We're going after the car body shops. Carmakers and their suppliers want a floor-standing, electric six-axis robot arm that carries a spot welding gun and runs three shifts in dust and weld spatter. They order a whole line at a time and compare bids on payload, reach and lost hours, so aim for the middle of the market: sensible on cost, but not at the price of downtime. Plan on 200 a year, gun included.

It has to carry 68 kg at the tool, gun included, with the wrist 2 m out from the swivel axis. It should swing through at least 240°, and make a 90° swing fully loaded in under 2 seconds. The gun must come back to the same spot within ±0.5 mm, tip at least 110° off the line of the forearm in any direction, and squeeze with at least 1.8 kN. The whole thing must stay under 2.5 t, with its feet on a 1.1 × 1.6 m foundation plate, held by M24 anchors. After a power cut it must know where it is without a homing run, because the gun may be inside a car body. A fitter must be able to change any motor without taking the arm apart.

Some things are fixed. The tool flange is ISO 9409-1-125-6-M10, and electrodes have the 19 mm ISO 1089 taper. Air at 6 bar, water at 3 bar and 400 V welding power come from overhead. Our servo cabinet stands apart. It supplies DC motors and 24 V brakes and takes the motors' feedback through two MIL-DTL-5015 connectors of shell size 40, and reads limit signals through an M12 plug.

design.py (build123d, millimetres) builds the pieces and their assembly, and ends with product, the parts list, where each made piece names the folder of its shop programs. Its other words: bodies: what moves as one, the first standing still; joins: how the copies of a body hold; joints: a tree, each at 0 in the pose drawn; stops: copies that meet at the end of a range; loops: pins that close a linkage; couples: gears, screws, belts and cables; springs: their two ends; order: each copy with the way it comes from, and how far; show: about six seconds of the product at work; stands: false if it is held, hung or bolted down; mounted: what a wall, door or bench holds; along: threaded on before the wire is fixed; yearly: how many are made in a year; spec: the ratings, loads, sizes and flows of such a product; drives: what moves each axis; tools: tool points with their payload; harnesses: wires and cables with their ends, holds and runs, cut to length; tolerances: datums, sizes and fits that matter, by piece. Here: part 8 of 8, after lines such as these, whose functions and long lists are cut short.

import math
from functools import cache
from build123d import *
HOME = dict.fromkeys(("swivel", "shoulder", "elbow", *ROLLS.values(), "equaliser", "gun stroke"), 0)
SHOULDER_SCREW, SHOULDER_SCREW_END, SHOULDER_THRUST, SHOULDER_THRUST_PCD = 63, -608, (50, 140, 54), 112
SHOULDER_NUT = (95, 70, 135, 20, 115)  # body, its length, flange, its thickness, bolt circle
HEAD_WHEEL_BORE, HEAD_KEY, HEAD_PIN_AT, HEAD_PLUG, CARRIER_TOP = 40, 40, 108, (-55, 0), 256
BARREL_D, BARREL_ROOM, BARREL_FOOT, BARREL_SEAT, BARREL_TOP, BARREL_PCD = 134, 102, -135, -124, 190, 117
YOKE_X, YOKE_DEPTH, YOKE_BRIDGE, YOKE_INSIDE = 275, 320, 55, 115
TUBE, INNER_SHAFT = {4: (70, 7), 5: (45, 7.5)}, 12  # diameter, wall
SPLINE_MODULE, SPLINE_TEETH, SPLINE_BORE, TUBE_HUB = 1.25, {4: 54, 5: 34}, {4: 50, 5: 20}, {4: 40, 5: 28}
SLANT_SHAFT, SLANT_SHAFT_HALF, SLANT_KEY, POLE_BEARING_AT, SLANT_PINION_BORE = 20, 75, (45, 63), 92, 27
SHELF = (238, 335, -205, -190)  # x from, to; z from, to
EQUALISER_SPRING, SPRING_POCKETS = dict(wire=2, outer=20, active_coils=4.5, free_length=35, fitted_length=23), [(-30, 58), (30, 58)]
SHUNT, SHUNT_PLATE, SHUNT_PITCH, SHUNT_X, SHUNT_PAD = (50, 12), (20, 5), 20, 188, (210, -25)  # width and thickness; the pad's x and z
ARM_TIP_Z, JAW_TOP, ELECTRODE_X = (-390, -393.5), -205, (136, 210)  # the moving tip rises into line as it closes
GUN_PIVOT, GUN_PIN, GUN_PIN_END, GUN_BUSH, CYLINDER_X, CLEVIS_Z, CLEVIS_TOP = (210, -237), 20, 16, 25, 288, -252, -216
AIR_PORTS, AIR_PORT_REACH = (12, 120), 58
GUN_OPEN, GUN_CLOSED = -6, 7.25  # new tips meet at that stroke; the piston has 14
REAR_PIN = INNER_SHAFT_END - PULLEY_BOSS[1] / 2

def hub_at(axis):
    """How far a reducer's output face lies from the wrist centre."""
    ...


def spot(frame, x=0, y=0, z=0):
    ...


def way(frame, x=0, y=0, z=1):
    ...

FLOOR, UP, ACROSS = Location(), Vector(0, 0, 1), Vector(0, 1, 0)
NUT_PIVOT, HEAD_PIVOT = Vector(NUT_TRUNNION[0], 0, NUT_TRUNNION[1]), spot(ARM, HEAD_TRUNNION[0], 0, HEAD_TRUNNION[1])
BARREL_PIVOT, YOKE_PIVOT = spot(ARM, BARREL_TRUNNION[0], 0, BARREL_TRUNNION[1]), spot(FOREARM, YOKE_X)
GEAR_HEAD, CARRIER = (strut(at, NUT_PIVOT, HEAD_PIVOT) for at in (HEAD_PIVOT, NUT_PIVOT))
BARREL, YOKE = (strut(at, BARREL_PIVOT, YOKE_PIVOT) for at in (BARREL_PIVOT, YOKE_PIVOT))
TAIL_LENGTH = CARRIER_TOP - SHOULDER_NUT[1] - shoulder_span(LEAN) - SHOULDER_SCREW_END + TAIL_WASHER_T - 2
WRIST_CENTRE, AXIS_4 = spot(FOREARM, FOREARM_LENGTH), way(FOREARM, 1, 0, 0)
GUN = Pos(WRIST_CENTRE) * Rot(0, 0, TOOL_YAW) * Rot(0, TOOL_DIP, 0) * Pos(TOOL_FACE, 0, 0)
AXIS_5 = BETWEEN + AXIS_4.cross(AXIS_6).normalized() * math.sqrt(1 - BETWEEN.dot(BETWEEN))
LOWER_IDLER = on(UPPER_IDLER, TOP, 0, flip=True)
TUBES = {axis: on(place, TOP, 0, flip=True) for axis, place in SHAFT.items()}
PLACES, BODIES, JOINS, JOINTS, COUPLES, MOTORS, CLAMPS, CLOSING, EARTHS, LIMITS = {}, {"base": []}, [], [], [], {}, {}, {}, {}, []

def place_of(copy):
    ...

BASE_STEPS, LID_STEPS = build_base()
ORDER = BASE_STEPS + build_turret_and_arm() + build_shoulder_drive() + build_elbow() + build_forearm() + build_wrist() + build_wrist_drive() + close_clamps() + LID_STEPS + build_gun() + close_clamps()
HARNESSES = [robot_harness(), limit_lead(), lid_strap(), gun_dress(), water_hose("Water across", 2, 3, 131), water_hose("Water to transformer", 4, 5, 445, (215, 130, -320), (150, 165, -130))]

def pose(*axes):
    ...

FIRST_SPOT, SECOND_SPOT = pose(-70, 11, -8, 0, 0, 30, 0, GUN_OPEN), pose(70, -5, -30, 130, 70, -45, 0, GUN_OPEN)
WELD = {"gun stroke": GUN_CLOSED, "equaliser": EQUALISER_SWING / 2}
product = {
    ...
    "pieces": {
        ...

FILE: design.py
        "Screw M20x60": {"bought": "ISO4762 M20x60", "finish": "zinc steel"},
        "Screw M20x210": {"bought": "ISO4762 M20x210", "finish": "zinc steel"},
    },
    "bodies": BODIES,
    "joins": JOINS,
    "joints": JOINTS,
    "couples": COUPLES,
    "loops": [
        {"between": ["nut carrier", "turret"], "at": NUT_PIVOT, "axis": ACROSS},
        {"between": ["yoke", "forearm"], "at": YOKE_PIVOT, "axis": ACROSS},
        # The middle tube's spline, the slanted shaft's sliding key and the inner shaft's cross pin add up the turns of the three rolls
        {"between": ["middle hub", "middle tube"], "type": "slot", "at": spot(TUBES[5], TUBE[5][0] / 2 - SPLINE_MODULE, 0, hub_at(5) - TUBE_HUB[5] / 2), "axis": way(TUBES[5], 1, 0, 0), "along": AXIS_4},
        {"between": ["upper idler", "lower idler"], "type": "slot", "at": spot(LOWER_IDLER, SLANT_SHAFT / 2 + 1, 0, sum(SLANT_KEY) / 2), "axis": way(LOWER_IDLER, 1, 0, 0), "along": AXIS_5},
        {"between": ["input 6", "inner shaft"], "type": "slot", "at": spot(TUBES[6], INNER_SHAFT / 2 + 2, 0, REAR_PIN), "axis": way(TUBES[6], 1, 0, 0), "along": AXIS_4},
        {"between": ["gun link", "gun rod"], "at": spot(GUN, CYLINDER_X, 0, CLEVIS_Z), "axis": way(GUN, 0, 1, 0)}],

    "springs": [
        {"copy": "Spiral cover-1", "from": ["nut carrier", spot(CARRIER, z=CARRIER_TOP + SHOULDER_NUT[3])], "to": ["shoulder head", spot(GEAR_HEAD, z=-SHOULDER_THRUST[2])]},
        {"copy": "Tail cover-1", "from": ["nut carrier", place_of("Tail cover-1").position], "to": ["tail cap", spot(place_of("Tail cover-1"), z=TAIL_LENGTH)]},
        *({"copy": f"Equaliser spring-{k + 1}", "from": ["tool", place.position], "to": ["gun", spot(place, z=EQUALISER_SPRING["fitted_length"])]} for k, place in enumerate(PLACES["Equaliser spring"])),
        # The bellows and the shunt only follow their two ends and push with next to no force
        {"copy": "Bellows-1", "from": ["elbow barrel", spot(BARREL, z=BARREL_TOP)], "to": ["yoke", spot(YOKE, z=-YOKE_DEPTH)]},
        {"copy": "Shunt-1", "from": ["gun arm", spot(GUN, SHUNT_X, 0, JAW_TOP)], "to": ["gun", spot(GUN, SHUNT_PAD[0], 0, SHUNT_PAD[1])]}],
    "stops": [{"joint": "equaliser", "at": 0, "between": ["Gun side-1", "Dowel 12x30-2"]}],
    # Rated torque is the motor's times the gearing, less losses. Shoulder and elbow: torque at the shortest lever, mean speed over the stroke
    "drives": [
        {"joint": "swivel", "by": MOTORS[1]["copies"][:2], "rated": 2230, "peak": 4460, "speed": 78, "brake": True},  # 16 N m x 153.5
        {"joint": "shoulder", "by": MOTORS[2]["copies"][:2], "rated": 8200, "peak": 16400, "speed": 39, "brake": True},  # 25 N m x 3 x 126
        {"joint": "elbow", "by": MOTORS[3]["copies"][:2], "rated": 2800, "peak": 5600, "speed": 59, "brake": True},  # 22 N m x 1.33 x 110
        {"joint": "first roll", "by": MOTORS[4]["copies"][:2], "rated": 340, "peak": 680, "speed": 126, "brake": True},  # 4.3 N m x 119; the crown gear's reaction relieves it
        {"joint": "slanted roll", "by": MOTORS[5]["copies"][:2], "rated": 305, "peak": 610, "speed": 109, "brake": True, "with": "first roll"},  # the reducer's 153 N m x 2.06
        {"joint": "tool roll", "by": MOTORS[6]["copies"][:2], "rated": 83, "peak": 166, "speed": 160, "brake": True, "with": "slanted roll"},  # the reducer's rating
        {"joint": "gun stroke", "by": ["Gun cylinder-1", "Gun piston rod-1"], "rated": 5400, "peak": 5700, "speed": 100}],
    "tools": [{"on": "Tool plate-1", "at": GUN.position, "payload_kg": 68}],
    # The dowel holes of these pairs are reamed through both pieces, with their screws tight
    "tolerances": {"together": [["Top plate", "Base"], ["Swivel lid", "Swivel case"], ["Stop block", "Swivel lid"], ["Roll case", "Elbow housing"], ["Rear plate", "Wrist gearcase"],
                                ["Swivel dog", "Main gear"], ["Crown gear", "Front shell"], ["Cradle cheek", "Gun adapter"]]},
    "harnesses": HARNESSES,
    "order": ORDER,
    "show": [
        {"move": FIRST_SPOT, "seconds": 1.2},
        {"move": FIRST_SPOT | WELD, "seconds": 0.3},
        {"move": FIRST_SPOT, "seconds": 0.3},
        {"move": pose(10, -40, -5, 60, 50, -15, 0, GUN_OPEN), "seconds": 1.5},
        {"move": SECOND_SPOT, "seconds": 1.2},
        {"move": SECOND_SPOT | WELD, "seconds": 0.3},
        {"move": SECOND_SPOT, "seconds": 0.3},
        {"move": HOME, "seconds": 1.6}],
    "stands": False,
    "mounted": ["Base-1"],
    "spec": {"grams": 2245000,  # an estimate: about 2,200 kg for the robot, and the gun
             "mates": [["Tool plate-1", "PCD 125"]],
             "flows": [{"of": "air", "bar": 6, "bore": 5, "in": spot(GUN, CYLINDER_X, AIR_PORT_REACH - 3, SHELF[3] + port), "out": spot(GUN, CYLINDER_X, 24, SHELF[3] + room)} for port, room in zip(AIR_PORTS, (30, 101))]
             + [{"of": "water", "bar": 3, "bore": 4, "in": spot(place_of(f"Water fitting-{k}"), z=10), "out": spot(place_of(f"Water fitting-{k + 1}"), z=10)} for k in (1, 3, 5)]},
}
